**Background**

Apple growers on sloping, netted orchards pick the upper fruit from ladders and carry it to a bin at the row's end. They need a battery-driven harvest cart that carries one picker on a lifting platform and a fruit bin with him, without exhaust or a tractor. A small maker will build 30 a year.

**Goals**

- Carry 150 kg on the platform and a 350 kg bin.
- Pick fruit up to 3.5 m above the ground, counting a reach of 2 m above the floor.
- Widen the platform by at least 250 mm toward the trees on each side.
- Pick the bin up from the ground and raise it at least 250 mm.
- Travel at 0.7 m/s or more, and climb 15% on grass fully loaded.
- Pick on slopes up to 12%, with the floor within 3 degrees of level fore and aft.
- Work an eight-hour day, driving about a tenth of the time.

**Constraints**

- Travelling width at most 1.85 m and length at most 1.9 m, to turn between rows.
- Empty mass 550 kg, to spare wet soil.
- Bins measure 1,120 x 1,120 x 770 mm.
- 24 V system, charged from a 230 V socket.
- Platform guard to EN 280: rail 1.1 m high, 500 N sideways at any place, toe board 150 mm, gaps at most 550 mm.
- Wheels and raised loads must hold when power fails.
- Rain, mud, dust and wet grass; stored in an open shed.
- Production cost at most €11,000, with no costly tooling to write off.

The designer's answer:

**Fitting a bin and a picker into 1.9 m**

The bin decides the layout. If it rides ahead of the wheels, 1,120 mm of bin and about 1,210 mm of wheelbase and tyres make 2.33 m, against 1.9 m allowed. So the bin goes between the wheels, in a bay open at the front, and the picker stands above it. The side rails leave 1,170 mm clear.

That leaves little room for steering. From the bin's flank to the width limit there are 925 - 560 = 365 mm. A 450 x 132 tyre turned 40 degrees sweeps 450 sin 40 + 132 cos 40 = 390 mm. I therefore use fixed wheels and skid steering: two 450 mm wheels a side, 760 mm apart, on a track of 1,536 mm.

**Driving four wheels with two motors**

Four wheel motors would need four gearboxes, brakes and driver channels. The cost limit speaks for one motor a side, driving both wheels through 10B-1 chains. A 1,350 W motor at 4,000 rpm gives 3.2 N m. A 60:1 gearbox and 15:30 sprockets make 120:1, so each side has 3.2 x 120 x 0.85 = 326 N m, at 33 rpm or 0.79 m/s.

I take 644 kg for the cart, my estimate from the parts, and 500 kg of load. On 10 degrees, with 8% rolling drag, that needs 11,200 x (0.174 + 0.08) x 0.225 / 2 = 320 N m a side. Turning on the spot with 0.6 grip takes about 475 N m, above the rated torque but below the 620 N m peak. The 4 N m spring brakes hold 480 N m a side through the gearing; the slope asks for 219.

Sheet hoods and a trough close each chain case. Acetal sliders tension the chains, each pushed by a screw directly under its chain. The hubs run on taper rollers behind lip seals, on stub axles welded through both walls of the rail.

**Lifting the bin**

Two welded forks run on short masts at the rear, each with one roller before its mast and one behind, 115 mm apart in height. The bin's centre is 611 mm ahead of the masts, so each roller carries 3,434 x 0.611 / 2 / 0.115 = 9.1 kN from the bin alone. That calls for steel rollers on double-row bearings, running on hard wear strips.

A 40/20 cylinder pulls the frame up. Its ring area of 942 mm² gives 5 kN at 53 bar, which leaves about 1.5 kN for frame and friction above the bin's weight. The stroke is 300 mm.

**Lifting the picker over it**

A scissor lift would stand where the bin goes. Four corner posts leave the bay free. In each 40 mm post a 30 mm tube slides on nylon guides, and a 20/12 cylinder stands inside it, out of the mud. At the full 600 mm of travel 360 mm of tube remains in the post. A piston flow divider keeps the corners level.

The rod sides are linked to the divider's inlet, so the lift works on the rods' 452 mm²: 83 bar gives 3.75 kN. The picker takes 1.5 kN, which leaves 2.2 kN for deck and frames. The link also holds each piston down on its metered oil, which matters because of the next choice.

**Levelling with one jack**

The deck hinges at the front on two arms, and a screw jack lifts the rear of the right arm. A second jack would need its own motor and synchronising; a 100 x 50 x 3 torque tube across the deck is cheaper. A 1,471 N picker at the floor's rear edge on the left, 0.968 m from the hinge, puts 1,420 N m into it, or 52 MPa of shear.

The jack motor's 6 N m on a 4 mm lead at 30% efficiency gives 2.8 kN, or about 3,000 N m at 1,087 mm. A picker at the rear edge of the floor needs 1,471 x 0.968 = 1,420 N m, and the rest carries the deck. The screw locks itself. The price is a deck on three supports: a picker on the left extension tries to pull the right front cylinder out, by an estimated 900 N, and the linked rod sides answer that.

The side extensions roll in the deck's cross tubes and lock every 100 mm, out to 300.

**Making thirty a year**

At this volume I use sawn tube, laser-cut and folded sheet, and turned pins, welded in jigs; no casting or press tool pays. The mass limit keeps the structure hollow, with cage tube of 1.5 to 3 mm. S355 carries the loads. The chassis and forks are galvanized, the upper works and covers powder coated. The 240 guides are printed in PA12, which needs no mould for the groove that clears the tube's weld bead.

Motors, gearboxes, hydraulics, batteries, drivers and switchgear are bought. Four 12 V, 70 Ah batteries, two in series in each side pod, give 24 V and 3.4 kWh. Fuses stand on the battery straps, within reach once the cover is off.

Pod-to-pod cables cross inside the rear cross member, and the front posts' hoses run through the side rails. The deck cable hangs in loops that take up lift and tilt.

Assembly starts with the welded chassis, then drives, forks, ladder, posts and wheels. Deck, extensions and jack follow, and batteries and covers go on last. Keeper screws on the pins let forks, deck and jack come off again.

**Where it meets the brief, and where it doesn't**

- **Payloads:** the lifting forces above suffice for 150 and 350 kg. The strength of forks, masts, posts and arms isn't shown, and has to be worked out before release; a proof load is to be tested.
- **Picking height:** met up to 3 degrees of slope fore and aft, missed beyond. The level floor rises from 1,278 to 1,878 mm, so 3.9 m. On steeper ground the deck must stay down, which gives about 3.3 m of the 3.5, until hinges and rear axles move as described below.
- **Widening:** met, 300 mm a side.
- **Bin lift:** missed. The forks are too deep for a bin's pockets, so bins must stand on 250 mm bearers. The forks' top reaches 495 mm, so it raises them 245 mm from there, and about the last 50 need the deck raised first. At their lowest the forks clear the ground by only 10 mm. Slim solid arms that enter the pockets on the ground must replace them; the 300 mm stroke then suffices.
- **Speed and climbing:** met by calculation, 0.79 m/s, and on 15% 11,200 x (0.148 + 0.08) x 0.225 / 2 = 287 of the rated 326 N m a side.
- **Picking on 12%:** partly missed. The jack levels only with the forks uphill. The cart tips backward first, so there is a 16 kg weight behind each front post, and the deck may rise only within 3 degrees fore and aft. With the deck down the limit is 7 degrees (12%). I estimate tipping at 4.2 degrees raised and 8.0 lowered, with hand force and wind; to be tested. The hinges must rise 80 mm, for 4.2 degrees of levelling with the forks downhill, and the rear axles move back until it tips beyond 7.5 degrees raised, for the 12%, and 9 lowered; that costs turning torque.
- **Eight hours:** to be tested. Driving for 0.8 h at about 1.3 kW takes 1 kWh of the 3.4; lifts, jack and controls have yet to be added.
- **Width and length:** met. 1,668 mm with the extensions in; 1,570 mm long, about 1,650 at full tilt.
- **Mass:** missed, at about 644 kg, 12 of them for the guard's thicker uprights and higher boards. Nothing cheap saves 94 kg: does the buyer's soil bear it?
- **24 V, 230 V charging:** met, with a 24 V pack in each pod and a 230 V charger that gives each 6 A.
- **Guard height:** met, 1,122 mm at the lowest, over the extended rails.
- **Guard load:** met by calculation on the fixed guard, to be tested. The worst place there is a corner, where one upright takes the 500 N alone; the extension's upright beside it helps only after some play. At its drain hole, 1,072 mm below the rail, the section modulus is 2,050 mm³, which makes 500 x 1,072 / 2,050 = 261 MPa, against S355's yield of 355. Tube of 25 x 25 x 2 would see about 525 there, and still 380 with a rear strut like those in front, so all uprights are 30 x 30 x 3. For the extended guard, the slide tubes must still be calculated at their roller windows, with a picker on the extension, before release.
- **Toe boards and gaps:** met, but for the way in. The boards stand just over 150 mm above the floor, and the gap under the mid rail is 520 mm; boards 40 lower and mid rails 100 higher would leave 660. The rear gap is also the way in from the ladder: it has no gate, and 520 is too low to climb through every day. It needs a self-closing gate that opens inward and takes its piece of board along, which leaves about 670; its hinge, spring and stop have to be worked out. The extensions' boards end 300 mm from the middle when pushed in, and so leave that way free.
- **Holding without power:** spring brakes, seat valves and the self-locking screw provide it; to be tested.
- **Weather:** seals, coatings and covers address it; to be tested.
- **Cost:** not costed. Two drive motors, one jack and tool-free processes serve it; parts prices and shop hours must be added up against the €11,000 before release.

The slim forks, the higher hinges, the rear axles' move and the gate are not in the model below yet. All four hold up its release.

design.py (build123d, millimetres) builds the pieces and their assembly, and ends with product, the parts list, where each made piece names the folder of its shop programs. Its other words: bodies: what moves as one, the first standing still; joins: how the copies of a body hold; joints: a tree, each at 0 in the pose drawn; stops: copies that meet at the end of a range; loops: pins that close a linkage; couples: gears, screws, belts and cables; rolls: how it runs on the floor; cables: drawn only; order: each copy with the way it comes from, and how far; show: about six seconds of the product at work; along: threaded on before the wire is fixed; carries: the load of its use; yearly: how many are made in a year; spec: the ratings, loads, sizes and flows of such a product; drives: what moves each axis; tools: tool points with their payload. Part 1 of 5:

FILE: design.py
"""Electric orchard harvest cart: a skid-steered bin carrier with a picking deck that lifts, tilts and widens.

x runs from the right pod to the left one, the forks point to -y, and the origin lies on the ground between the wheels.
Tube sections are (w, h, wall), w along the axis that follows the tube's own. Lathe profiles are (diameter, z).
"""
from math import acos, atan2, cos, degrees, hypot, pi, radians, sin, tan

from build123d import *


SIDES = (-1, 1)  # right, left
X, Y, Z = Vector(1, 0, 0), Vector(0, 1, 0), Vector(0, 0, 1)
CLEAR = {3: 3.4, 4: 4.5, 5: 5.5, 6: 6.6, 8: 9, 10: 11, 12: 13.5}  # clearance holes by thread
PITCH = {3: 0.5, 4: 0.7, 5: 0.8, 6: 1, 8: 1.25, 10: 1.5, 12: 1.75}
SUNK_HEAD = {5: 11.2}  # ISO 10642
DRILL_POINT = tan(radians(31))  # depth over radius, at 118 degrees
WELD_PLAY = 0.2  # of a boss in its drilled hole
EDGE_BREAK = 0.3  # brushed on to tube ends, and on to the open edges of sheet that is too long to tumble; blanks are cut square
DRAIN, ZINC_VENT = 5, 12  # holes in closed tubes, for welding and for the zinc bath

# Chassis
RAIL, RAIL_X, RAIL_Z = (140, 40, 4), 605, 255
RAIL_ENDS = (-616, 746)
RAIL_OUT, RAIL_TOP = RAIL_X + RAIL[1] / 2, RAIL_Z + RAIL[0] / 2
CAP_T, HOSE_HOLE, HOSE_Z, HOSE_RISE = 4, 20, (220, 248), 54  # the front posts' hoses run through the rails, over the axles
CROSS, CROSS_Y = (120, 80, 4), 690
CROSS_TOP = RAIL_Z - RAIL[0] / 2
CROSS_Z = CROSS_TOP - CROSS[1] / 2
CROSS_CAP_T, CROSS_WINDOW_Y = 3, 674
KNEE, KNEE_T, KNEE_Y = (100, 130), 8, (644, 736)  # between rails and cross member
PAD, PAD_T, PAD_BOLTS, FOOT_T = 120, 12, (90, 70), 8  # tapped pads under posts and ladder
PAD_Y = (-550, CROSS_Y)
MAST, MAST_TOP = (60, 60, 5), 550
MAST_Y = CROSS_Y - CROSS[0] / 2 - MAST[1] / 2
WEAR_STRIP, WEAR_STRIP_Z, WEAR_SCREWS = (60, 330, 5), (270, 380), 250  # the rollers' tracks before and behind each mast
SHELF_X, SHELF_DEPTH, SHELF_T, SHELF_TOP = (-400, 460), 145, 4, 171  # it stands out beyond pack and divider, as their skid and bumper
PACK_X, DIVIDER_X, PACK_Y, PACK_BOLTS = 215, -200, 820, 82

# Wheels
TYRE_D, TYRE_W, TYRE_X, LUGS = 450, 132, 768, 13  # the sidewalls run 19 from the chain guards
AXLE_Y, AXLE_Z = 380, TYRE_D / 2
AXLE_D, AXLE_ROOT = 50, 48  # the stub axle passes through the rail, and is welded to both its walls
AXLE_X = RAIL_X + AXLE_ROOT / 2
# Taper rollers 32008 X and 30205, back to back: bore, outside, width, cone, cup. A loaded skid turn puts 7.5 kN on the small one, against a static rating of 33
INNER_BEARING, OUTER_BEARING = (40, 68, 19, 19, 14.5), (25, 52, 16.25, 15, 13)
HUB_SEAL, SEAL_SEAT, INNER_SEAT, OUTER_SEAT = (48, 68, 10), 4, 15, 116  # from the root's outer end
INNER_SHOULDER, OUTER_FACE = INNER_SEAT + INNER_BEARING[2], OUTER_SEAT + OUTER_BEARING[2]
AXLE_WASHER, AXLE_NUT, SPLIT_PIN_D = (21, 37, 3), (30, 16, 10, 4.5), 4  # nut: flats, height, foot and width of its slots
AXLE_THREAD = (20, 1.5, 134, 156)  # diameter, pitch, from, to
SPLIT_PIN_Z = OUTER_FACE + AXLE_WASHER[2] + (AXLE_NUT[1] + AXLE_NUT[2]) / 2
SEAT_END = OUTER_FACE - 0.5  # the washer bears on the cone, so that the nut sets the bearings' play
AXLE = [(AXLE_D - 2, -AXLE_ROOT), (AXLE_D - WELD_PLAY, 1 - AXLE_ROOT), (AXLE_D - WELD_PLAY, 0), (HUB_SEAL[0], 1), (HUB_SEAL[0], INNER_SEAT - 1), (46, INNER_SEAT),
        (39.98, INNER_SEAT), (39.98, INNER_SHOULDER + 1), (38, INNER_SHOULDER + 3), (27, OUTER_SEAT - 3), (24.98, OUTER_SEAT), (24.98, SEAT_END - 0.5), (24, SEAT_END),
        (AXLE_THREAD[0], SEAT_END), (AXLE_THREAD[0], AXLE_THREAD[3] - 1.5), (17, AXLE_THREAD[3])]
HUB_FLANGE, HUB_END = (42.5, 60), 141
HUB = [(83, 3), (84.95, 4), (84.95, HUB_FLANGE[0]), (128, HUB_FLANGE[0]), (130, HUB_FLANGE[0] + 1), (130, HUB_FLANGE[1] - 1), (128, HUB_FLANGE[1]),
       (63.9, HUB_FLANGE[1]), (63.9, HUB_END - 1), (62, HUB_END)]
HUB_BORE = [(70, 3), (67.97, SEAL_SEAT), (67.97, INNER_SHOULDER), (61, INNER_SHOULDER), (61, 50), (52, 59), (52, 100), (45, 107), (45, OUTER_SEAT),
            (51.97, OUTER_SEAT), (51.97, HUB_END - 1), (54, HUB_END)]
WHEEL_PCD, WHEEL_DISC, SPROCKET_PCD = 100, 4, 108  # the wheel's face is 4 x 100, M12

# Chain drive: ISO 606 10B-1
CHAIN_PITCH, CHAIN_ROLLER, CHAIN_PLATE, CHAIN_W, TOOTH_W = 15.875, 10.16, 14.7, 19.6, 9
DRIVE_TEETH, WHEEL_TEETH, CHAIN_STEP = 15, 30, 27
REAR_CHAIN_X = AXLE_X + HUB_FLANGE[0] - TOOTH_W / 2
CHAIN_X = (REAR_CHAIN_X - CHAIN_STEP, REAR_CHAIN_X)
DRIVE_Y, DRIVE_Z = -49, 311  # chains of 66 and 78 links have 2.5 of slack
GEAR_RATIO, GEAR_CENTRES, MOTOR_SLOPE, MOTOR_OUT, MOTOR_FACE = 60, 63, 40, 52, 85
GEARBOX_BOLTS = [(-80, -16), (80, -16), (-50, -70), (50, -70)]
MOTOR_BOLTS, MOTOR_FLANGE, MOTOR_D, MOTOR_L, BRAKE_L = (72, 104), (96, 130, 10), 102, 210, 45
MOTOR_RPM, RELEASE_AT, RELEASE_KNOB_Z = 4000, (21, -58), 85  # the brake's release rod runs under the motor to a knob between the wheels
GEAR_PLATE_X, GEAR_PLATE_T, GEAR_PILOT = 682, 8, 90
STAY, STAY_Z = (50, 50, 4), 218  # between rail and gearbox plate
PORTAL_Y, PORTAL_T, TRUNK = 158, 12, (648, 415, 48)  # trunk: x, z and height of the cables' way
PORTAL_ARM_Z, PORTAL_TIP = TRUNK[1] + TRUNK[2] / 2, (800, 456)  # an arm reaches out under the battery tray
GEAR_PLATE_Y = PORTAL_Y + PORTAL_T / 2 + 2
GEAR_WINDOW, GEAR_WINDOW_Z = (240, 70), 418  # above the chain case
SLIDERS, SLIDER_SET = [(-143, 224.5), (95, 224)], (-6, 60)  # chain tensioners as set for new chains; their slots take up 3.7 and 2.5% of wear
SLIDER_D, SLIDER_L, SLIDER_PIN_D = 40, 54, 30  # each slider spans both chain lines
SLIDER_X = (sum(CHAIN_X) - SLIDER_L) / 2
# A screw in a bridge from rail to gearbox plate stands right under each chain, and takes its thrust, 9 kN at most; the clamp screw only steadies the pin
BRIDGE, BRIDGE_Z = (GEAR_PLATE_X - RAIL_OUT, 44, 10), 186
TENSION_SCREW, TENSION_SEAT, TENSION_HOLE = (10, 90), (10.5, 3), 12  # its seat in the pin; its hole in the trough
GUARD_T, GUARD_Y, GUARD_OUT, GUARD_FLAP = 1.5, 474, 681, 46  # chain guards
HOOD_Z, TROUGH_Z, TROUGH_LIP, GUARD_HUB = 362, 134, 20, 140
HOOD_SCREWS, MID_HOOD_SCREWS, TROUGH_SCREWS = (190, 430), (-100, 100), (-450, -150, 150, 450)

# Pods
POD_X, POD_W, COVER_T, COVER_R = 710, 203, 1.5, 4
COVER = [(-430, 487), (-430, 697), (30, 755), (570, 740), (570, 440)]  # front foot, nose, ridge, tail, rear foot
SKIRT = (95, 510, 345)  # the inner wall's deep part: from, to, down to
COVER_SCREW_Z, COVER_SCREWS_OUT, COVER_SCREWS_IN = 500, (-10,), (-300, 400)
COVER_PLAY, COVER_GROMMET = 2, 9  # a side, over the tray; a grommet at each screw fills it
COVER_RESTS = (-300, 400)  # tabs inside both walls stand on the tray's rim and line up the screw holes
METER, METER_Z, METER_SCREWS = (122, 92), 644, 110
NOSE_STUDS = [(-70, 657), (27, 565)]
BUTTON_HOLE, REAR_FITTINGS = 22.5, [(40, 700), (-30, 700)]  # stop button and mains inlet on the left cover
VENT, VENT_X, VENT_Z = (40, 6), (72, 84), 700  # slots in the covers' tails let out heat and battery gas
COVER_EARTH, PANEL_EARTH = (-30, 660), (215, 522)
TRAY_T, TRAY_Z, TRAY_H, TRAY_ENDS = 3, 472, 43, (-424, 564)
TRAY_W = POD_W - 2 * (COVER_T + COVER_PLAY)
TRAY_TOP = TRAY_Z + TRAY_T
MOTOR_WINDOW, CABLE_WINDOW = (742, 46, 106, 218), (650, -20, 40, 70)  # x, y, width, length
ISOLATOR_WINDOW = (778, 205, 22, 48)  # the isolator hangs under the tray, where a hand reaches it
BATTERY, BATTERY_Y, BATTERY_POSTS = (175, 278, 190), (-231, 398), (-55, 110, 182)  # EN 50342 L3
STRAP_W, STRAP_T, STRAP_FOOT, STRAP_TAB, STRAP_BOLTS = 30, 2, 24, 36, 308
FOAM, FOAM_FITTED = (30, 200, 6), 4  # under each strap
STRAP_Z = TRAY_TOP + BATTERY[2] + FOAM_FITTED + STRAP_T
FUSE_SET = 60  # from the straps' middles; the fuses stand on them, face up and clear of all else once the cover is off
PANEL_Y, PANEL_Z, PANEL_T = (-55, 230), (482, 725), 4
PANEL_WINDOW, PANEL_WINDOW_AT = (100, 105), (150, 555)
PANEL_X = POD_X - TRAY_W / 2 + TRAY_T + PANEL_T
BOARD_AT, DRIVER_AT, SLOPE_AT, CONTACTOR_AT = (15, 668), (158, 668), (10, 565), (62, 565)
BOARD, BOARD_HOLES, BOARD_LIFT = (130, 100, 1.6), (120, 90), 8
BOARD_PLUGS = {"supply": (-44, 41), "right driver": (-26, 41), "coil": (-12, 41), "key": (10, 41), "left driver": (38, 41),
               "deck": (39, -41), "valves": (11, -41), "slope": (-14, -41), "fork switch": (-32, -41), "deck switch": (-47, -41)}
BOARD_BOX, BOARD_BOX_T, LEAD_HOLE = (139, 109, 29), 3, 11  # seals the board; its lid has a grommet over each plug
WELL, WELL_BORE, WELL_FLOOR = 9, 6.4, 2.4  # the lid's screws hold board and box too
DRIVER_HOLES, GEAR_HOLES, GEAR_FOOT = (124, 80), 64, 4
DRIVER_STUDS = [-50, -30, -10, 10, 30, 50]

# Fork frame
FORK_X, FORK_W, FORK_T, FORK_TOP, FORK_TOP_T = 295, 150, 5, 335, 3
FORK_TIP, COLLAR, COLLAR_L = -637, (100, 150, 4), 60
TIP_LIP, HEEL_Y = 10, 555  # a bin of 1,120 lies between the collars' lips and the heels, 12 clear of the cylinder
FORK_BELLY = [(FORK_TIP + COLLAR_L, 268), (-77, 150), (425, 180), (622, 212)]
FORK_TRAVEL = (-140, 160)
FORK_TIE, FORK_TIE_AT = (120, 60, 4), (-135, 220)
LIFT_TIE, LIFT_TIE_AT = (60, 60, 4), (592, 245)
TIE_L = 2 * FORK_X - FORK_W
ROLLER_D, ROLLER_FLANGE, ROLLER_TREAD, ROLLER_L, SPACER_L, SPACER_D = 64, 76, 61.5, 74, 31.5, 32
SHIM = (25.1, 35, 1.5)  # the stack is 4.3 short of the welded fork's gap; shims of 0.5 to 2 are chosen to leave about 1
ROLLER_BEARING = (25, 52, 20.6)  # 3205: 5.3 kN each under a full bin, against a static rating of 14
ROLLERS = [(MAST_Y + s * ((MAST[1] + ROLLER_D) / 2 + WEAR_STRIP[2]), z) for s, z in zip(SIDES, (255, 370))]
ROLLER = [(ROLLER_FLANGE - 2, -ROLLER_L / 2), (ROLLER_FLANGE, 1 - ROLLER_L / 2), (ROLLER_FLANGE, -ROLLER_TREAD / 2), (ROLLER_D, -ROLLER_TREAD / 2)]
ROLLER_BORE = [(54, -ROLLER_L / 2), (51.98, 1 - ROLLER_L / 2), (51.98, -SPACER_L / 2), (44, -SPACER_L / 2)]
ROD_PIN_Z, BARREL_PIN_Z, LUG_T, LUG_R = 305, 920, 8, 24
PIN_D, PIN_HEAD, PIN_TAP = 20, 6, (10, 20)

# Ladder
POLE, POLE_Y, POLE_TOP = (40, 40, 4), 660, 1100
POLE_FOOT = CROSS_TOP + PAD_T + FOOT_T
PEG_D, PEG_L, PEG_R, PEG_UP = 22, 172, 33, 60
PEG_PITCH = 325
PEGS = [(s, first + k * PEG_PITCH) for s, first in zip(SIDES, (450, 545)) for k in (0, 1)]
SWITCH, SWITCH_HOLES, FORK_SWITCH_Z, DECK_SWITCH_Z = (26, 40, 12), 16, 385, 924
SWITCH_REACH, SWITCH_GAP, SWITCH_SET = 29, 2, 3  # from screws to sensing face; to the target; travel in the slots each way
FORK_SWITCH_Y = LIFT_TIE_AT[0] + LIFT_TIE[1] / 2 + SWITCH_GAP + SWITCH_REACH
TAB, TAB_HOLE = (26, 30, 5), (8, 20)  # cable eyes and the deck switch's flag

# Posts and side frames; posts and inner posts are precision tube, EN 10305-5
POST, POST_X, POST_Y, POST_Z = (40, 40, 2.5), 665, (-650, CROSS_Y), (180, 1220)
GUSSET_Y, GUSSET_TOP, STRAP_EYE = -565, 660, (-600, 350)
WEIGHT_T, WEIGHT_Y, WEIGHT_EYE_Y = 40, (-625, -485), -582  # a counterweight of 16 kg behind each front post
WEIGHT_X = RAIL_OUT + PAD_T + FOOT_T + WEIGHT_T / 2
WEIGHT_BOLTS, SOCKET_HOLE = [(-595, 430), (-595, 610)], 26  # its large holes leave the foot screws and the strap's hook free
SLEEVE, SLEEVE_Z, SLEEVE_CAP_T = (50, 50, 3), (955, 1262), 8
INNER_POST, INNER_POST_Z = (30, 30, 2), (260, SLEEVE_Z[1])  # welded to the sleeve's cap
GUIDE_L, GUIDE_PLAY, SEAM_GROOVE = 50, 0.3, (6, 0.8)  # the groove clears the post's weld bead
COLLAR_LIP, COLLAR_CONE, COLLAR_TAPER = 5, 30, 6.5  # the cone leads the sleeve back on to its post
RAM_BOLT_Z, RAM_D, PLUNGER_D, DECK_TRAVEL = 194, 24, 12, 600
PORT_HOLE, GUSSET_NOTCH_Z = 22, 270  # room for a socket on each port's adaptor
BEAM, BEAM_Z = (50, 50, 3), 1115
BEAM_ENDS = (POST_Y[0] + SLEEVE[1] / 2, POST_Y[1] - SLEEVE[1] / 2)
PIVOT_Y, PIVOT_Z, PIVOT_LUG_W = -580, 1200, 64
BOSS_D, BUSH, PIVOT_BOSS_L, JACK_BOSS_L = 32, (20, 24, 20), 48, 56

# Deck: y runs along the arms from the pivot, z square to them
TILT, TILT_RANGE = 9.5, (0, 20)
ARM, ARM_ENDS, ARM_JACK = (50, 40, 3), (-30, 1120), 1087
DECK_MID = 660
DECK_TUBE, DECK_TUBE_L, DECK_TUBE_Y = (50, 50, 4), 1400, 228
DECK_TUBE_Z = (ARM[0] + DECK_TUBE[1]) / 2
FLOOR_Z = DECK_TUBE_Z + DECK_TUBE[1] / 2
FLOOR_L, FLOOR_W, FLOOR_T, TOE_Z = 1296, 616, 3, 231
TORQUE_TUBE, TORQUE_TUBE_L, TORQUE_CAP_T = (100, 50, 3), 2 * POST_X + ARM[1], 3  # carries the floor, and the left arm's load across to the jack
BAR, RUNG, RAILING, SPLAY = (30, 30, 3), (25, 25, 2), (30, 30, 1.5), 8  # one upright alone bears EN 280's 500 N
MID_Z, TOP_Z, RUNG_Z = 767, 1197, (420, 647)
STRUT_Y, STRUT_LEAN = -560, 45  # the extensions' boards slide through under the struts
CONSOLE_X, BOX_Z = -90, 261
BOX_ARM, BOX_ARM_X, BOX_STUDS = (200, 60, 6), -180, 140
BOX, BOX_X, BOX_T, BOX_END_T, LID_LIP = (240, 100, 90), -190, 2, 4, 20
GASKET, GASKET_FITTED = 1.5, 1
JOYSTICK_X, JOYSTICK_HOLES, JOYSTICK_HOLE, STOP_X, LEVERS = 62, 36, 32, -25, [(-90, -26), (-90, 0), (-90, 26)]
GLAND_X, STRIP_X, SENSOR_X, SENSOR_HOLES, LID_SCREWS, HORN_AT = -88, -40, 60, 60, 56, (17, -28)
CADDY, CADDY_X, CADDY_Z = (320, 110, 165), -485, 705  # tool tray

# Side extensions
SIDE_X, SIDE_TRAVEL = 720, 300
LONG_RAIL_L = 2 * SIDE_X - RAILING[0]
SLIDE, SLIDE_X, SLIDE_Z = (40, 30, 3), (95, 735), DECK_TUBE_Z + 2
TRACK_ROLLER, ROLLER_WINDOW = (15, 40, 11), (48, 13)  # LR202; the deck tubes' weld beads lie to one side
SLIDE_SEAT, SLIDE_PRESS, RING_PLAY = 17, 0.06, 0.3  # reamed through both walls; how tight pin and bush sit in it; the inner ring's end room a side
ROLLER_RISE = (DECK_TUBE[1] - TRACK_ROLLER[1]) / 2 - DECK_TUBE[2]
SLIDE_ROLLERS = [(125, DECK_TUBE_Z + ROLLER_RISE), (365, DECK_TUBE_Z - ROLLER_RISE)]  # the inner one runs under the deck tube's roof, the outer on its floor
INNER_RAIL, INNER_RAIL_L = (20, 20, 2), 500  # it runs clear of the long rail's bore
SIDE_OUT = SIDE_X + BAR[0] / 2
END_RAIL, WING_IN, WING_T, WING_LIP, WING_TOP = (620, 50, 6), 300, 2, 18, 235
WING_FOOT, WING_FOOT_Z = 56, FLOOR_Z - 4.5  # with leaf and slide tube it closes the floor to a 15 mm ball, EN 280
LEAF_W, LEAF_H, LEAF_IN = 416, 30, 290  # the extension's floor
GRIP, GRIP_PITCH, GRIP_MARGIN = (100, 0.8), 140, 8  # grit tape on the floor and the extensions' floors
LEAF_Z = FLOOR_Z + FLOOR_T + 2.5
LEAF_STOP = (POST_X - BAR[0] / 2 - SIDE_TRAVEL - 4, LEAF_Z + 19)
TOE_BOARD, TOE_BOARD_Z, TOE_SCREWS, TOE_SCREW_Z = (644, 140, 2), 168, (-280, 0, 280), 113
INDEX_X, INDEX_PITCH, INDEX_PIN, INDEX_STROKE, WELD_NUT_H = 610, 100, 8, 10, 13  # spring pins lock the extensions

# Levelling jack: z runs up the column from its trunnion
JACK_X, JACK_Y = -720, 510
COLUMN, COLUMN_Z, COLUMN_SLOT = (50, 50, 3), (20, 525), 27
COLUMN_DRAIN, COLUMN_DRAIN_Z = 10, 30  # the slot runs down to the foot, and a hole opposite lets water out on a side slope
JACK_FOOT_D, JACK_FOOT_H, CARRIER_D, CARRIER_L, CARRIER_FLAT = 80, 40, 41, 40, 13  # the carrier runs 1.5 clear of the column
TRUNNION_END = -JACK_X - POST_X + JACK_BOSS_L / 2 + 0.5
TRUNNION_COLLAR = TRUNNION_END - JACK_BOSS_L - 1
LEAD_D, LEAD, JOURNAL_D, LEAD_NUT = 20, 4, 15, (30, 36, 38, 6)  # Tr20x4; nut: body, its length, flange, its thickness
SAFETY_NUT_L, WEAR_GAP, NUT_PINS = 20, 3, (3, 30)  # it follows the nut unloaded, on two pins, EN 280
STOP_COLLAR, STOP_COLLAR_Z = (28, 12), 484  # pinned to the screw, it meets the nut 5 past the upper limit
LIMIT_Z = (58, 484)  # switches on the column see the arm at both ends of its range
LIMIT_X = -JACK_X - POST_X - ARM[1] / 2 - SWITCH_GAP - SWITCH_REACH
THRUST, THRUST_Z, THRUST_SEAL = (15, 28, 9), 3, (25, 35, 7)  # the 51102 lies in grease in the foot, under a lip seal
THRUST_POCKET = [(THRUST_SEAL[1], JACK_FOOT_H / 2 - THRUST_SEAL[2]), (THRUST[1] + 3, THRUST_Z + 4), (THRUST[1] + 0.2, THRUST_Z)]  # diameter and floor of each step
# The collar is screwed on to three turns of the thread and pinned; its neck covers the shaft washer, and its brim sheds rain off the seal
THRUST_COLLAR = [(THRUST_SEAL[0] - 1, THRUST_Z + THRUST[2]), (THRUST_SEAL[0], THRUST_Z + THRUST[2] + 1), (THRUST_SEAL[0], 21), (40, 21), (40, 23), (30, 26), (30, 34)]
JACK_BOLTS, JACK_TAP, JACK_MOTOR_H = (34, 48), (6, 14), 60
JACK_CAP_T, JACK_CAP_IN = 8, 22


def spread(z):
    """How far the guard stands from the deck's centre at height z."""
    return DECK_TUBE_Y + (z - FLOOR_Z) * tan(radians(SPLAY))


def pitch_radius(teeth):
    return CHAIN_PITCH / 2 / sin(pi / teeth)


def grid(w, h):
    return [(i * w / 2, j * h / 2) for i in (-1, 1) for j in (-1, 1)]


def chain_wheels(end):
    """Centre (y, z) and radius of what a chain passes in turn; the tensioner lies outside it."""
    return [(Vector(DRIVE_Y, DRIVE_Z), pitch_radius(DRIVE_TEETH)), (Vector(end * AXLE_Y, AXLE_Z), pitch_radius(WHEEL_TEETH)),
            (Vector(*SLIDERS[end > 0]), -(SLIDER_D + CHAIN_PLATE) / 2)]


def chain_runs(end, out=0):
    """Both ends of each straight run, this far outside the pitch line."""
    wheels, runs = chain_wheels(end), []
    for (a, r), (b, R) in zip(wheels, [*wheels[1:], wheels[0]]):
        turn = atan2((b - a).Y, (b - a).X) + end * acos((r - R) / (b - a).length)
        normal = Vector(cos(turn), sin(turn))
        runs.append((a + normal * (r + out), b + normal * (R + out)))
    return runs


SPLAY_COS = cos(radians(SPLAY))
LOWER_UPRIGHT_L = (MID_Z - RAILING[1] / 2 - FLOOR_Z) / SPLAY_COS
SIDE_FOOT_Z = SLIDE_Z + SLIDE[1] / 2
SIDE_UPRIGHT_L = (MID_Z - RAILING[1] / 2 - SIDE_FOOT_Z) / SPLAY_COS
UPPER_UPRIGHT_L = (TOP_Z - MID_Z - RAILING[1]) / SPLAY_COS
RUNG_L = [2 * spread(z) - BAR[1] / SPLAY_COS for z in RUNG_Z]
STRUT_L = (-STRUT_Y - spread(ARM[0] / 2) - BAR[1] / 2 / SPLAY_COS) * SPLAY_COS / sin(radians(STRUT_LEAN + SPLAY))
JACK_TIP = (PIVOT_Y + ARM_JACK * cos(radians(TILT)), PIVOT_Z + ARM_JACK * sin(radians(TILT)))
JACK_LEAN = degrees(atan2(JACK_Y - JACK_TIP[0], JACK_TIP[1] - BEAM_Z))
JACK_OUT = hypot(JACK_Y - JACK_TIP[0], JACK_TIP[1] - BEAM_Z)


# Features that many pieces share

def box_section(w, h, wall):
    with BuildSketch() as section:
        RectangleRounded(w, h, 2 * wall)
        RectangleRounded(w - 2 * wall, h - 2 * wall, wall, mode=Mode.SUBTRACT)
    return section.sketch


def tube(section, plane, start, end):
    """A length of rectangular tube along the plane's normal, its ends deburred inside and out."""
    length = extrude(plane.offset(start) * box_section(*section), amount=end - start, dir=plane.z_dir)
    chamfer(length.faces().filter_by(plane).edges(), EDGE_BREAK)


def mitred_bar(length, start, end, section):
    """A length of guard tube along z, its ends sloping in y."""
    tube(section, Plane.XY, -section[1], length + section[1])
    split(bisect_by=Plane((0, 0, 0), z_dir=(0, -tan(radians(start)), 1)), keep=Keep.TOP)
    split(bisect_by=Plane((0, 0, length), z_dir=(0, -tan(radians(end)), 1)), keep=Keep.BOTTOM)


def hole(at, along, d, depth):
    with Locations(Plane(at, z_dir=along)):
        Cylinder(d / 2, depth, align=(Align.CENTER, Align.CENTER, Align.MIN), mode=Mode.SUBTRACT)


def core_depth(size, depth):
    return depth + 3 * PITCH[size]


def blind_hole(at, along, d, depth):
    """It ends in the drill's point."""
    hole(at, along, d, depth)
    with Locations(Plane(Vector(at) + Vector(along) * depth, z_dir=along)):
        Cone(d / 2, 0, d / 2 * DRILL_POINT, align=(Align.CENTER, Align.CENTER, Align.MIN), mode=Mode.SUBTRACT)


def blind_thread(at, along, size, depth):
    """A tapped hole, its core drilled three pitches deeper."""
    hole(at, along, size, depth)
    blind_hole(at, along, round(size - PITCH[size], 1), core_depth(size, depth))


def round_holes(spots, d):
    with Locations(*spots):
        Circle(d / 2, mode=Mode.SUBTRACT)


def outline(points, radius=0):
    with BuildSketch() as shape:
        with BuildLine():
            Polyline(*points, close=True)
        make_face()
        if radius:
            fillet(shape.vertices(), radius)
    return shape.sketch


def half_section(outside, bore=()):
    """The face that a lathe profile and its bore enclose."""
    inside = list(bore) or [(0, outside[0][1]), (0, outside[-1][1])]
    return Plane.XZ * outline([(d / 2, z) for d, z in [*outside, *inside[::-1]]])


def both_ends(half):
    return [*half, *[(d, -z) for d, z in half[::-1]]]


def bush_profiles(outside, bore, length, edge=0.5):
    return ([(outside - 2 * edge, 0), (outside, edge), (outside, length - edge), (outside - 2 * edge, length)],
            [(bore + 2 * edge, 0), (bore, edge), (bore, length - edge), (bore + 2 * edge, length)])


def beside(points, distance):
    """The open polyline that runs at this distance to the left of the given one."""
    points = [Vector(*p) for p in points]
    normals = [Z.cross(b - a).normalized() for a, b in zip(points, points[1:])]
    return [p + (m + n) * (distance / (1 + m.dot(n))) for p, m, n in zip(points, [normals[0], *normals], [*normals, normals[-1]])]


def folded(points, t, radius):
    """The section of a bent sheet: one face follows the points, the metal lies to their left."""
    right, left = beside(points, 0), beside(points, t)
    with BuildSketch() as section:
        add(outline([*right, *left[::-1]]))
        for k in range(1, len(points) - 1):
            turns_left = (right[k] - right[k - 1]).cross(right[k + 1] - right[k]).Z > 0
            for corner, inner in ((left[k], turns_left), (right[k], not turns_left)):
                fillet(section.vertices().sort_by_distance(corner)[0], radius if inner else radius + t)
    return section.sketch


def break_edges(sheet, t, edge, free=lambda e: True, holes=False):
    """Chamfers the free edges of a sheet's outline and windows, and of its round holes if asked, on both its faces."""
    if edge:
        rim = sheet.faces().filter_by(lambda f: 2 * f.area < t * sum(e.length for e in f.edges()))
        cut = rim.edges()
        chamfer([e for f in sheet.faces() - rim for e in f.edges() if e in cut and free(e) and (holes or not e.is_closed)], edge)


def channel(w, h):
    return [(-w / 2, h), (-w / 2, 0), (w / 2, 0), (w / 2, h)]


def rod(at, along, d, length, mode=Mode.ADD):
    with Locations(Plane(at, z_dir=along)):
        Cylinder(d / 2, length, align=(Align.CENTER, Align.CENTER, Align.MIN), mode=mode)


def block(size, at=(0, 0, 0), radius=0, mode=Mode.ADD):
    """A block that stands on the given point, its upright edges rounded."""
    w, h, height = size
    extrude(Pos(*at) * outline([(-w / 2, -h / 2), (w / 2, -h / 2), (w / 2, h / 2), (-w / 2, h / 2)], radius), amount=height, dir=Z, mode=mode)


# Chassis

HOOD_HOLES = [*[end * y for end in SIDES for y in HOOD_SCREWS], *MID_HOOD_SCREWS]


def make_side_rail():
    with BuildPart() as rail:
        tube(RAIL, Plane.ZX, *RAIL_ENDS)
        for s in SIDES:
            hole((-RAIL[1] / 2, s * AXLE_Y, AXLE_Z - RAIL_Z), X, AXLE_D, RAIL[1])
        for s, places in ((1, HOOD_HOLES), (-1, TROUGH_SCREWS)):
            for y in places:
                hole((0, y, s * RAIL[0] / 2), Z * -s, 4, RAIL[2])
    return rail.part


def make_rail_cap():
    with BuildPart() as cap:
        with BuildSketch(Plane.XZ):
            RectangleRounded(RAIL[1] - RAIL[2], RAIL[0] - RAIL[2], 1.5 * RAIL[2])
            round_holes([(0, z - RAIL_Z) for z in HOSE_Z], HOSE_HOLE)
            round_holes([(0, 52)], ZINC_VENT)
        extrude(amount=CAP_T / 2, both=True)
    return cap.part


def make_cross_member():
    with BuildPart() as member:
        tube(CROSS, Plane.YZ, -RAIL_OUT, RAIL_OUT)
    return member.part


def make_cross_cap():
    with BuildPart() as cap:
        block((CROSS[1] - CROSS[2], CROSS[0] - CROSS[2], CROSS_CAP_T), (0, CROSS_Y - CROSS_WINDOW_Y, 0), 1.5 * CROSS[2])
        block((*CABLE_WINDOW[2:], CROSS_CAP_T), radius=8, mode=Mode.SUBTRACT)
    return cap.part


def make_knee():
    """Its heel is cut back for the rail's corner and the zinc; cables are tied to its hole."""
    (reach, height), toe = KNEE, 15
    with BuildPart() as knee:
        with BuildSketch(Plane.XZ):
            add(outline([(0, toe), (0, height), (-toe, height), (-reach, toe), (-reach, 0), (-toe, 0)]))
            round_holes([(-20, 90)], 10)
        extrude(amount=KNEE_T / 2, both=True)
    return knee.part


def make_mast():
    with BuildPart() as mast:
        tube(MAST, Plane.XY, CROSS_TOP - CROSS[1], MAST_TOP)
        for s, z in zip(SIDES, WEAR_STRIP_Z):
            for end in SIDES:
                hole((0, s * MAST[1] / 2, z + end * WEAR_SCREWS / 2), Y * -s, 5, MAST[2])
    return mast.part


def make_wear_strip(edge=EDGE_BREAK):
    with BuildPart() as strip:
        block(WEAR_STRIP, radius=3)
        break_edges(strip, WEAR_STRIP[2], edge)
        with Locations(*[(0, end * WEAR_SCREWS / 2, WEAR_STRIP[2]) for end in SIDES]):
            CounterSinkHole(CLEAR[5] / 2, SUNK_HEAD[5] / 2, counter_sink_angle=90)
    return strip.part


def make_pad():
    with BuildPart() as pad:
        with BuildSketch():
            RectangleRounded(PAD, PAD, 6)
            round_holes(grid(*PAD_BOLTS), 10)
            round_holes([(0, 0)], 2 * ZINC_VENT)
        extrude(amount=PAD_T)
    return pad.part


def make_portal():
    """Carries the tray and the gearbox plate; the chain's upper run passes under it, the cables through its notch."""
    inner, neck = POD_X - TRAY_W / 2 + 3, RAIL_OUT + 2
    with BuildPart() as portal:
        with BuildSketch(Plane.XZ):
            add(outline([(neck, RAIL_TOP), (neck, 352), (GEAR_PLATE_X, 352), (GEAR_PLATE_X, PORTAL_ARM_Z), (GEAR_PLATE_X + GEAR_PLATE_T, PORTAL_ARM_Z), PORTAL_TIP,
                         (PORTAL_TIP[0], TRAY_Z), (inner, TRAY_Z), (inner, RAIL_TOP + 15), (RAIL_X - 10, RAIL_TOP + 15), (RAIL_X - 10, RAIL_TOP)]))
            with Locations((GEAR_PLATE_X, TRUNK[1])):
                SlotOverall(2 * (GEAR_PLATE_X - neck - 1), TRUNK[2], mode=Mode.SUBTRACT)
        extrude(amount=PORTAL_T / 2, both=True)
    return portal.part


def make_gearbox_stay():
    with BuildPart() as stay:
        tube(STAY, Plane.YZ, RAIL_OUT, GEAR_PLATE_X)
        for s in SIDES:
            hole(((RAIL_OUT + GEAR_PLATE_X) / 2, 0, s * STAY[1] / 2), Z * -s, ZINC_VENT, STAY[2])
    return stay.part


def make_gearbox_plate(edge=EDGE_BREAK):
    """Its shoulders carry the portals' arms."""
    head, (low, high) = PORTAL_Y - PORTAL_T / 2 - 0.5, SLIDER_SET
    half = [(GEAR_PLATE_Y, 160), (GEAR_PLATE_Y, PORTAL_ARM_Z), (head, PORTAL_ARM_Z), (head, TRAY_Z)]
    with BuildPart() as plate:
        with BuildSketch(Plane.YZ) as profile:
            add(outline([*half, *[(-y, z) for y, z in half[::-1]]]))
            fillet(profile.vertices().group_by(Axis.Y)[0], 5)
            with Locations(Location((DRIVE_Y, DRIVE_Z), MOTOR_SLOPE)):
                Circle(GEAR_PILOT / 2 + 0.2, mode=Mode.SUBTRACT)
                round_holes(GEARBOX_BOLTS, 8)
            with Locations(*[(y, z + (low + high) / 2) for y, z in SLIDERS]):
                SlotCenterToCenter(high - low, CLEAR[10], rotation=90, mode=Mode.SUBTRACT)
            with Locations((0, GEAR_WINDOW_Z)):
                RectangleRounded(*GEAR_WINDOW, 15, mode=Mode.SUBTRACT)
        extrude(amount=GEAR_PLATE_T / 2, both=True)
        break_edges(plate, GEAR_PLATE_T, edge)
    return plate.part


def make_tension_bridge():
    with BuildPart() as bridge:
        block(BRIDGE)
        hole((CHAIN_STEP / 2, 0, 0), Z, TENSION_SCREW[0], BRIDGE[2])
    return bridge.part


def tray(s, edge):
    with BuildPart() as pan:
        extrude(Plane.XZ.offset(-TRAY_ENDS[0]) * folded(channel(TRAY_W, TRAY_H), TRAY_T, TRAY_T), amount=TRAY_ENDS[1] - TRAY_ENDS[0], dir=Y)
        for x, y, w, length in (MOTOR_WINDOW, CABLE_WINDOW, ISOLATOR_WINDOW):
            block((w, length, TRAY_T), (x - POD_X, y, 0), 8, Mode.SUBTRACT)
        for end in SIDES:
            hole((ISOLATOR_WINDOW[0] - POD_X, ISOLATOR_WINDOW[1] + end * GEAR_HOLES / 2, 0), Z, 4, TRAY_T)
        for y in BATTERY_Y:
            for end in SIDES:
                hole((0, y + end * STRAP_BOLTS / 2, 0), Z, CLEAR[6], TRAY_T)
        for wall, places in zip(SIDES, (COVER_SCREWS_IN, COVER_SCREWS_OUT)):
            for y in places:
                hole((wall * TRAY_W / 2, y, COVER_SCREW_Z - TRAY_Z), X * -wall, CLEAR[6], TRAY_T)
        break_edges(pan, TRAY_T, edge)
        if s < 0:
            mirror(about=Plane.YZ, mode=Mode.REPLACE)
    return pan.part


def make_right_tray(edge=EDGE_BREAK):
    return tray(-1, edge)


def make_left_tray(edge=EDGE_BREAK):
    return tray(1, edge)


def make_panel():
    with BuildPart() as panel:
        with BuildSketch(Plane.YZ):
            add(outline([(PANEL_Y[0], PANEL_Z[0]), (PANEL_Y[1], PANEL_Z[0]), (PANEL_Y[1], PANEL_Z[1]), (PANEL_Y[0], PANEL_Z[1])], 5))
            with Locations(BOARD_AT):
                round_holes(grid(*BOARD_HOLES), 3)
            with Locations(DRIVER_AT):
                round_holes(grid(*DRIVER_HOLES), 4)
            with Locations(CONTACTOR_AT):
                round_holes([(0, s * GEAR_HOLES / 2) for s in SIDES], 4)
            with Locations(SLOPE_AT):
                round_holes([(0, s * SENSOR_HOLES / 2) for s in SIDES], 4)
            round_holes([PANEL_EARTH], 4)
            with Locations(PANEL_WINDOW_AT):
                RectangleRounded(*PANEL_WINDOW, 15, mode=Mode.SUBTRACT)
        extrude(amount=PANEL_T / 2, both=True)
    return panel.part


def make_shelf(edge=EDGE_BREAK):
    back = CROSS_Y + CROSS[0] / 2
    with BuildPart() as shelf:
        with BuildSketch() as plan:
            add(outline([(SHELF_X[0], back), (SHELF_X[1], back), (SHELF_X[1], back + SHELF_DEPTH), (SHELF_X[0], back + SHELF_DEPTH)]))
            fillet(plan.vertices().group_by(Axis.Y)[-1], 20)
            round_holes([(x, PACK_Y + s * PACK_BOLTS / 2) for x in (PACK_X, DIVIDER_X) for s in SIDES], CLEAR[10])
        extrude(amount=SHELF_T)
        break_edges(shelf, SHELF_T, edge, lambda e: e.center().Y > back + 1)
    return shelf.part


def make_battery_strap():
    """Spans the battery lengthwise; two tabs hold it sideways, and two studs take a fuse holder."""
    side, half, top = BATTERY[0] / 2 + 0.5, BATTERY[1] / 2 + 0.5, BATTERY[2] + FOAM_FITTED
    with BuildPart() as strap:
        path = [(-half - STRAP_FOOT, 0), (-half, 0), (-half, top), (half, top), (half, 0), (half + STRAP_FOOT, 0)]
        extrude(Plane.YZ * folded(path, STRAP_T, STRAP_T), amount=STRAP_W / 2, both=True)
        tabs = [(-side, top - STRAP_TAB), (-side, top), (side, top), (side, top - STRAP_TAB)]
        extrude(Plane.XZ * folded(tabs, STRAP_T, STRAP_T), amount=STRAP_W / 2, both=True)
        for s in SIDES:
            hole((0, s * STRAP_BOLTS / 2, 0), Z, CLEAR[6], STRAP_T)
            hole((0, s * GEAR_HOLES / 2 - FUSE_SET, top), Z, 4, STRAP_T)
    return strap.part


# Wheel ends

def make_axle():
    with BuildPart() as axle:
        revolve(half_section(AXLE), Axis.Z)
        hole((-AXLE_THREAD[0] / 2, 0, SPLIT_PIN_Z), X, SPLIT_PIN_D, AXLE_THREAD[0])
    return axle.part


def make_hub():
    with BuildPart() as hub:
        revolve(half_section(HUB, HUB_BORE), Axis.Z)
        with BuildSketch(Plane.XY.offset(HUB_FLANGE[0])):
            with PolarLocations(WHEEL_PCD / 2, 4):
                Circle(12 / 2)
            with PolarLocations(SPROCKET_PCD / 2, 4, 45):
                Circle(10 / 2)
        extrude(amount=HUB_FLANGE[1] - HUB_FLANGE[0], mode=Mode.SUBTRACT)
    return hub.part


SPROCKET_SPACER = bush_profiles(128, 85.1, CHAIN_STEP)


def make_sprocket_spacer():
    with BuildPart() as spacer:
        revolve(half_section(*SPROCKET_SPACER), Axis.Z)
        with PolarLocations(SPROCKET_PCD / 2, 4, 45):
            Hole(CLEAR[10] / 2)
    return spacer.part


SLIDER = bush_profiles(SLIDER_D, SLIDER_PIN_D + 0.2, SLIDER_L)
SLIDER_PIN = bush_profiles(SLIDER_PIN_D, 0, GEAR_PLATE_X - SLIDER_X)[0]
CHAIN_LINES = [x - SLIDER_X for x in CHAIN_X]


def make_chain_slider():
    """The tension screw passes through its wall, and so keeps it in place; for the rear chain it is turned end for end."""
    with BuildPart() as slider:
        revolve(half_section(*SLIDER), Axis.Z)
        hole((0, 0, CHAIN_LINES[0]), X, TENSION_SEAT[0], SLIDER_D / 2)
    return slider.part


def make_slider_pin():
    with BuildPart() as axle:
        revolve(half_section(SLIDER_PIN), Axis.Z)
        blind_thread((0, 0, SLIDER_PIN[-1][1]), -Z, *PIN_TAP)
        for z in CHAIN_LINES:
            blind_hole((SLIDER_PIN_D / 2, 0, z), -X, *TENSION_SEAT)
    return axle.part


# Chain guards, drawn for the left rail; with rail and gearbox plate they make a closed case

GUARD_IN, GUARD_END = RAIL_OUT + GUARD_T, GUARD_Y - 3 * GUARD_T
HOOD = [(RAIL_X - 10, RAIL_TOP), (GUARD_IN, RAIL_TOP), (GUARD_IN, HOOD_Z), (GUARD_OUT, HOOD_Z), (GUARD_OUT, AXLE_Z + 2)]
TROUGH = [(GUARD_OUT, AXLE_Z - 2), (GUARD_OUT, TROUGH_Z), (GUARD_IN, TROUGH_Z), (GUARD_IN, CROSS_TOP), (RAIL_X - 10, CROSS_TOP)]


def guard_run(section, start, end, screws):
    extrude(Plane.XZ.offset(-start) * folded(section, GUARD_T, GUARD_T), amount=end - start, dir=Y)
    for y in screws:
        hole((RAIL_X, y, CROSS_TOP - GUARD_T), Z, CLEAR[4], RAIL[0] + 2 * GUARD_T)
    for s in SIDES:
        hole((GUARD_OUT, s * AXLE_Y, AXLE_Z), X, GUARD_HUB, GUARD_T)


def guard_flap(path):
    extrude(Plane.YZ.offset((GUARD_IN + GUARD_OUT) / 2) * folded(path, GUARD_T, GUARD_T), amount=GUARD_FLAP / 2, both=True)


def hood(end, edge):
    with BuildPart() as guard:
        guard_run(HOOD, GEAR_PLATE_Y + 1, GUARD_END, HOOD_SCREWS)
        guard_flap([(GUARD_END, HOOD_Z), (GUARD_Y, HOOD_Z), (GUARD_Y, AXLE_Z + 2)])
        break_edges(guard, GUARD_T, edge)
        if end < 0:
            mirror(about=Plane.XZ, mode=Mode.REPLACE)
    return guard.part


def make_right_hand_hood(edge=EDGE_BREAK):
    return hood(-1, edge)


def make_left_hand_hood(edge=EDGE_BREAK):
    return hood(1, edge)


def make_middle_hood(edge=EDGE_BREAK):
    half = PORTAL_Y - PORTAL_T / 2 - 4
    with BuildPart() as guard:
        guard_run(HOOD[:-1], -half, half, MID_HOOD_SCREWS)
        break_edges(guard, GUARD_T, edge)
    return guard.part


def make_chain_trough(edge=EDGE_BREAK):
    with BuildPart() as guard:
        guard_run(TROUGH, -GUARD_END, GUARD_END, TROUGH_SCREWS)
        block((4 * GUARD_T, 2 * GEAR_PLATE_Y + 2, AXLE_Z), (GUARD_OUT, 0, TROUGH_Z + TROUGH_LIP), mode=Mode.SUBTRACT)
        guard_flap([(GUARD_Y, AXLE_Z - 2), (GUARD_Y, TROUGH_Z), (-GUARD_Y, TROUGH_Z), (-GUARD_Y, AXLE_Z - 2)])
        for y in TROUGH_SCREWS:
            hole(((GUARD_IN + GUARD_OUT) / 2, y, TROUGH_Z), -Z, 8, GUARD_T)  # drains
        for x, (y, _) in zip(CHAIN_X, SLIDERS):
            for s in SIDES:
                hole((x, s * y, TROUGH_Z), -Z, TENSION_HOLE, GUARD_T)
        break_edges(guard, GUARD_T, edge, holes=True)
    return guard.part


# Pod covers

def cover_wrap():
    extrude(Plane.YZ * folded(COVER[::-1], COVER_T, COVER_R), amount=POD_W / 2, both=True)
    with BuildSketch(Plane.XZ.offset(-COVER[-1][0])) as vents:
        with Locations(*[(s * x, VENT_Z) for s in SIDES for x in VENT_X]):
            SlotOverall(*VENT, rotation=90)
    extrude(vents.sketch, amount=COVER_T, mode=Mode.SUBTRACT)


def make_right_cover(edge=EDGE_BREAK):
    with BuildPart() as cover:
        cover_wrap()
        for x, z in NOSE_STUDS:
            hole((x, COVER[0][0], z), Y, CLEAR[8], COVER_T)
        break_edges(cover, COVER_T, edge)
    return cover.part


def make_left_cover(edge=EDGE_BREAK):
    with BuildPart() as cover:
        cover_wrap()
        with BuildSketch(Plane.XZ.offset(-COVER[0][0])):
            with Locations((0, METER_Z)):
                RectangleRounded(METER[0] - 25, METER[1] - 21, 3)
                with GridLocations(METER_SCREWS, 0, 2, 1):
                    Circle(CLEAR[4] / 2)
        extrude(amount=-COVER_T, mode=Mode.SUBTRACT)
        for x, z in REAR_FITTINGS:
            hole((x, COVER[-1][0], z), -Y, BUTTON_HOLE, COVER_T)
        hole((COVER_EARTH[0], COVER[-1][0], COVER_EARTH[1]), -Y, 4, COVER_T)
        break_edges(cover, COVER_T, edge)
    return cover.part


def cover_wall(lower_edge, screws):
    """A side wall that fills the wrap; its lower edge runs from the rear to the front."""
    inside = beside(COVER, -COVER_T)
    with BuildSketch() as wall:
        add(outline([*inside[:-1], (inside[-1].X, COVER[0][1]), *lower_edge]))
        fillet([v for v in wall.vertices() if v.Y > COVER[1][1] - 10], COVER_R)
        round_holes([(y, COVER_SCREW_Z) for y in screws], COVER_GROMMET)
    return Plane.YZ * wall.sketch


def make_outer_wall(edge=EDGE_BREAK):
    with BuildPart() as wall:
        extrude(cover_wall([], COVER_SCREWS_OUT), amount=COVER_T / 2, both=True)
        break_edges(wall, COVER_T, edge, lambda e: e.center().Z < COVER_SCREW_Z)
    return wall.part


def make_inner_wall(edge=EDGE_BREAK):
    front, rear, low = SKIRT
    with BuildPart() as wall:
        extrude(cover_wall([(rear, COVER[0][1]), (rear, low), (front, low), (front, COVER[0][1])], COVER_SCREWS_IN), amount=COVER_T / 2, both=True)
        break_edges(wall, COVER_T, edge, lambda e: e.center().Z < COVER_SCREW_Z)
    return wall.part


# Fork frame

FORK_TOP_ENDS = (FORK_TIP + COLLAR_L, HEEL_Y)


def make_fork_side(edge=EDGE_BREAK):
    under, (ear_y, ear_z), ear = FORK_TOP - FORK_TOP_T, ROLLERS[1], 34
    with BuildPart() as side:
        with BuildSketch(Plane.YZ) as profile:
            add(outline([(FORK_TOP_ENDS[0], under), *FORK_BELLY, (FORK_BELLY[-1][0], ear_z - ear), (ear_y + ear, ear_z - ear), (ear_y + ear, ear_z + ear),
                         (HEEL_Y, ear_z + ear), (HEEL_Y, under)]))
            fillet([v for v in profile.vertices() if v.X > ear_y], ear - 6)
            fillet([v for v in profile.vertices() if abs(v.X - FORK_BELLY[-1][0]) < 0.1 or (v.X < ear_y and v.Y > ear_z)], 8)
            round_holes(ROLLERS, ROLLER_BEARING[0])
        extrude(amount=FORK_T / 2, both=True)
        break_edges(side, FORK_T, edge)
    return side.part


def make_fork_top(edge=EDGE_BREAK):
    with BuildPart() as top:
        block((FORK_W, FORK_TOP_ENDS[1] - FORK_TOP_ENDS[0], FORK_TOP_T), (0, sum(FORK_TOP_ENDS) / 2, 0))
        break_edges(top, FORK_TOP_T, edge)
    return top.part


def make_fork_collar():
    with BuildPart() as collar:
        tube(COLLAR, Plane.ZX, 0, COLLAR_L)
    return collar.part


def fork_tie(section):
    tube(section, Plane.YZ, -TIE_L / 2, TIE_L / 2)
    for s in SIDES:
        hole((s * (TIE_L / 2 - 25), 0, -section[1] / 2), Z, ZINC_VENT, section[2])


def make_fork_tie():
    with BuildPart() as tie:
        fork_tie(FORK_TIE)
    return tie.part


def make_lift_tie():
    with BuildPart() as tie:
        fork_tie(LIFT_TIE)
    return tie.part

def lug(width, reach, radius):
    """A plate round a pin at the origin, reaching toward -y."""
    with BuildSketch() as eye:
        add(outline([(-width / 2, -reach), (width / 2, -reach), (width / 2, radius), (-width / 2, radius)]))
        fillet(eye.vertices().group_by(Axis.Y)[-1], radius - 4)
        round_holes([(0, 0)], PIN_D)
    return eye.sketch


def make_rod_lug():
    with BuildPart() as plate:
        extrude(Plane.YZ * lug(2 * LUG_R, ROD_PIN_Z - LIFT_TIE_AT[1] - LIFT_TIE[1] / 2, LUG_R), amount=LUG_T / 2, both=True)
    return plate.part


def make_roller():
    with BuildPart() as roller:
        revolve(half_section(both_ends(ROLLER), both_ends(ROLLER_BORE)), Axis.Z)
    return roller.part


ROLLER_SPACER = bush_profiles(SPACER_D, 25.2, SPACER_L, 0.3)


def make_roller_spacer():
    with BuildPart() as spacer:
        revolve(half_section(*ROLLER_SPACER), Axis.Z)
    return spacer.part


def pin_profile(d, length):
    """The head lies below z = 0; the end is tapped for a keeper screw."""
    head = round(d) + 10
    return [(head - 2, -PIN_HEAD), (head, 1 - PIN_HEAD), (head, 0), (d, 0), (d, length - 1), (d - 2, length)]


ROLLER_PIN = pin_profile(ROLLER_BEARING[0] - 0.02, FORK_W + 2)  # long enough for the widest fork
CYLINDER_PIN = pin_profile(PIN_D - 0.05, POLE[0] + 2 * LUG_T + 0.5)
PIVOT_PIN = pin_profile(PIN_D - 0.05, BEAM[1] + 2 * LUG_T + 0.5)


def pin(profile):
    with BuildPart() as bolt:
        revolve(half_section(profile), Axis.Z)
        blind_thread((0, 0, profile[-1][1]), -Z, *PIN_TAP)
    return bolt.part


def make_roller_pin():
    return pin(ROLLER_PIN)


def make_cylinder_pin():
    return pin(CYLINDER_PIN)


def make_pivot_pin():
    return pin(PIVOT_PIN)


# Ladder

def make_ladder_pole():
    with BuildPart() as pole:
        tube(POLE, Plane.XY, POLE_FOOT, POLE_TOP)
        for s in SIDES:
            hole((POLE[0] / 2, FORK_SWITCH_Y - POLE_Y, FORK_SWITCH_Z + s * SWITCH_HOLES / 2), -X, 3, POLE[2])
        hole((0, POLE[1] / 2, POLE_FOOT + 20), -Y, DRAIN, POLE[2])
    return pole.part


def make_peg():
    with BuildPart() as peg:
        with BuildLine(Plane.XZ):
            FilletPolyline((0, 0), (PEG_L, 0), (PEG_L, PEG_UP), radius=PEG_R)
        with BuildSketch(Plane.YZ):
            Circle(PEG_D / 2)
        sweep()
    return peg.part


def make_barrel_lug():
    with BuildPart() as plate:
        extrude(Plane.YZ * lug(2 * LUG_R + 12, POLE_Y + POLE[1] / 2 - 10 - LIFT_TIE_AT[0], LUG_R), amount=LUG_T / 2, both=True)
    return plate.part


# Posts and side frames

COLLAR_SCREW_Z = POST_Z[1] - GUIDE_L / 2
SHOE_SCREW_Z = INNER_POST_Z[0] + GUIDE_L / 2


def make_post():
    with BuildPart() as post:
        tube(POST, Plane.XY, *POST_Z)
        hole((0, -POST[1] / 2, RAM_BOLT_Z), Y, CLEAR[8], POST[1])
        hole((0, -POST[1] / 2, COLLAR_SCREW_Z), Y, 4, POST[2])
        for z in HOSE_Z:
            hole((0, POST[1] / 2, z), -Y, PORT_HOLE, POST[2])
        for s in SIDES:
            hole((s * SWITCH_HOLES / 2, -POST[1] / 2, DECK_SWITCH_Z), Y, 3, POST[2])
    return post.part


def make_foot_plate():
    with BuildPart() as foot:
        with BuildSketch():
            RectangleRounded(PAD, PAD, 6)
            round_holes(grid(*PAD_BOLTS), CLEAR[10])
        extrude(amount=FOOT_T)
    return foot.part


def make_gusset(edge=EDGE_BREAK):
    front, rear, low, high = POST_Y[0] - 10, PAD_Y[0] + PAD / 2, RAIL_Z - PAD / 2, RAIL_Z + PAD / 2
    with BuildPart() as gusset:
        with BuildSketch(Plane.YZ):
            add(outline([(front, GUSSET_NOTCH_Z), (rear - PAD, GUSSET_NOTCH_Z), (rear - PAD, low), (rear, low), (rear, high), (GUSSET_Y, GUSSET_TOP), (front, GUSSET_TOP)], 6))
            with Locations((PAD_Y[0], RAIL_Z)):
                round_holes(grid(*PAD_BOLTS), CLEAR[10])
            round_holes([STRAP_EYE], 10)
            round_holes(WEIGHT_BOLTS, CLEAR[10])
        extrude(amount=FOOT_T / 2, both=True)
        break_edges(gusset, FOOT_T, edge)
    return gusset.part


WEIGHT_KNEE_Z, EYE_TAP = RAIL_Z + PAD / 2, (8, 16)
WEIGHT_RELIEFS = [*[(PAD_Y[0] + y, RAIL_Z + z) for y, z in grid(*PAD_BOLTS)], STRAP_EYE]


def make_front_weight():
    front, rear = WEIGHT_Y
    with BuildPart() as weight:
        with BuildSketch(Plane.YZ):
            add(outline([(front, POST_Z[0]), (rear, POST_Z[0]), (rear, WEIGHT_KNEE_Z), (GUSSET_Y, GUSSET_TOP), (front, GUSSET_TOP)], 6))
            round_holes(WEIGHT_RELIEFS, SOCKET_HOLE)
            round_holes(WEIGHT_BOLTS, CLEAR[10])
        extrude(amount=WEIGHT_T / 2, both=True)
        blind_thread((0, WEIGHT_EYE_Y, GUSSET_TOP), -Z, *EYE_TAP)
    return weight.part


def make_inner_post():
    with BuildPart() as post:
        tube(INNER_POST, Plane.XY, *INNER_POST_Z)
        hole((0, -INNER_POST[1] / 2, SHOE_SCREW_Z), Y, 4, INNER_POST[2])
    return post.part


def guide(outer_play, inner_play):
    """A polyamide liner between post and inner post, with a hole for its set screw."""
    outer, inner = POST[0] - 2 * POST[2] - outer_play, INNER_POST[0] + inner_play
    block((outer, outer, GUIDE_L), radius=POST[2] + 0.5)
    block((inner, inner, GUIDE_L), radius=2 * INNER_POST[2], mode=Mode.SUBTRACT)
    chamfer(edges().group_by(Axis.Z)[0].sort_by_distance((0, 0, 0))[-8:], 0.8)
    block((SEAM_GROOVE[0], 2 * SEAM_GROOVE[1], GUIDE_L), (outer / 2, 0, 0), mode=Mode.SUBTRACT)
    hole((0, -outer / 2, GUIDE_L / 2), Y, 4.2, 3)


def make_guide_shoe():
    with BuildPart() as shoe:
        guide(2 * GUIDE_PLAY, GUIDE_PLAY)
    return shoe.part


def make_guide_collar():
    with BuildPart() as collar:
        guide(GUIDE_PLAY, 2 * GUIDE_PLAY)
        block((POST[0], POST[1], COLLAR_LIP), (0, 0, GUIDE_L), 2 * POST[2])
        extrude(collar.faces().sort_by(Axis.Z)[-1], amount=COLLAR_CONE, taper=COLLAR_TAPER)
        bore = INNER_POST[0] + 2 * GUIDE_PLAY
        block((bore, bore, COLLAR_LIP + COLLAR_CONE), (0, 0, GUIDE_L), 2 * INNER_POST[2], Mode.SUBTRACT)
    return collar.part


def make_sleeve():
    with BuildPart() as sleeve:
        tube(SLEEVE, Plane.XY, *SLEEVE_Z)
        hole((0, -SLEEVE[1] / 2, COLLAR_SCREW_Z), Y, 6, SLEEVE[2])  # reaches the collar's screw
    return sleeve.part
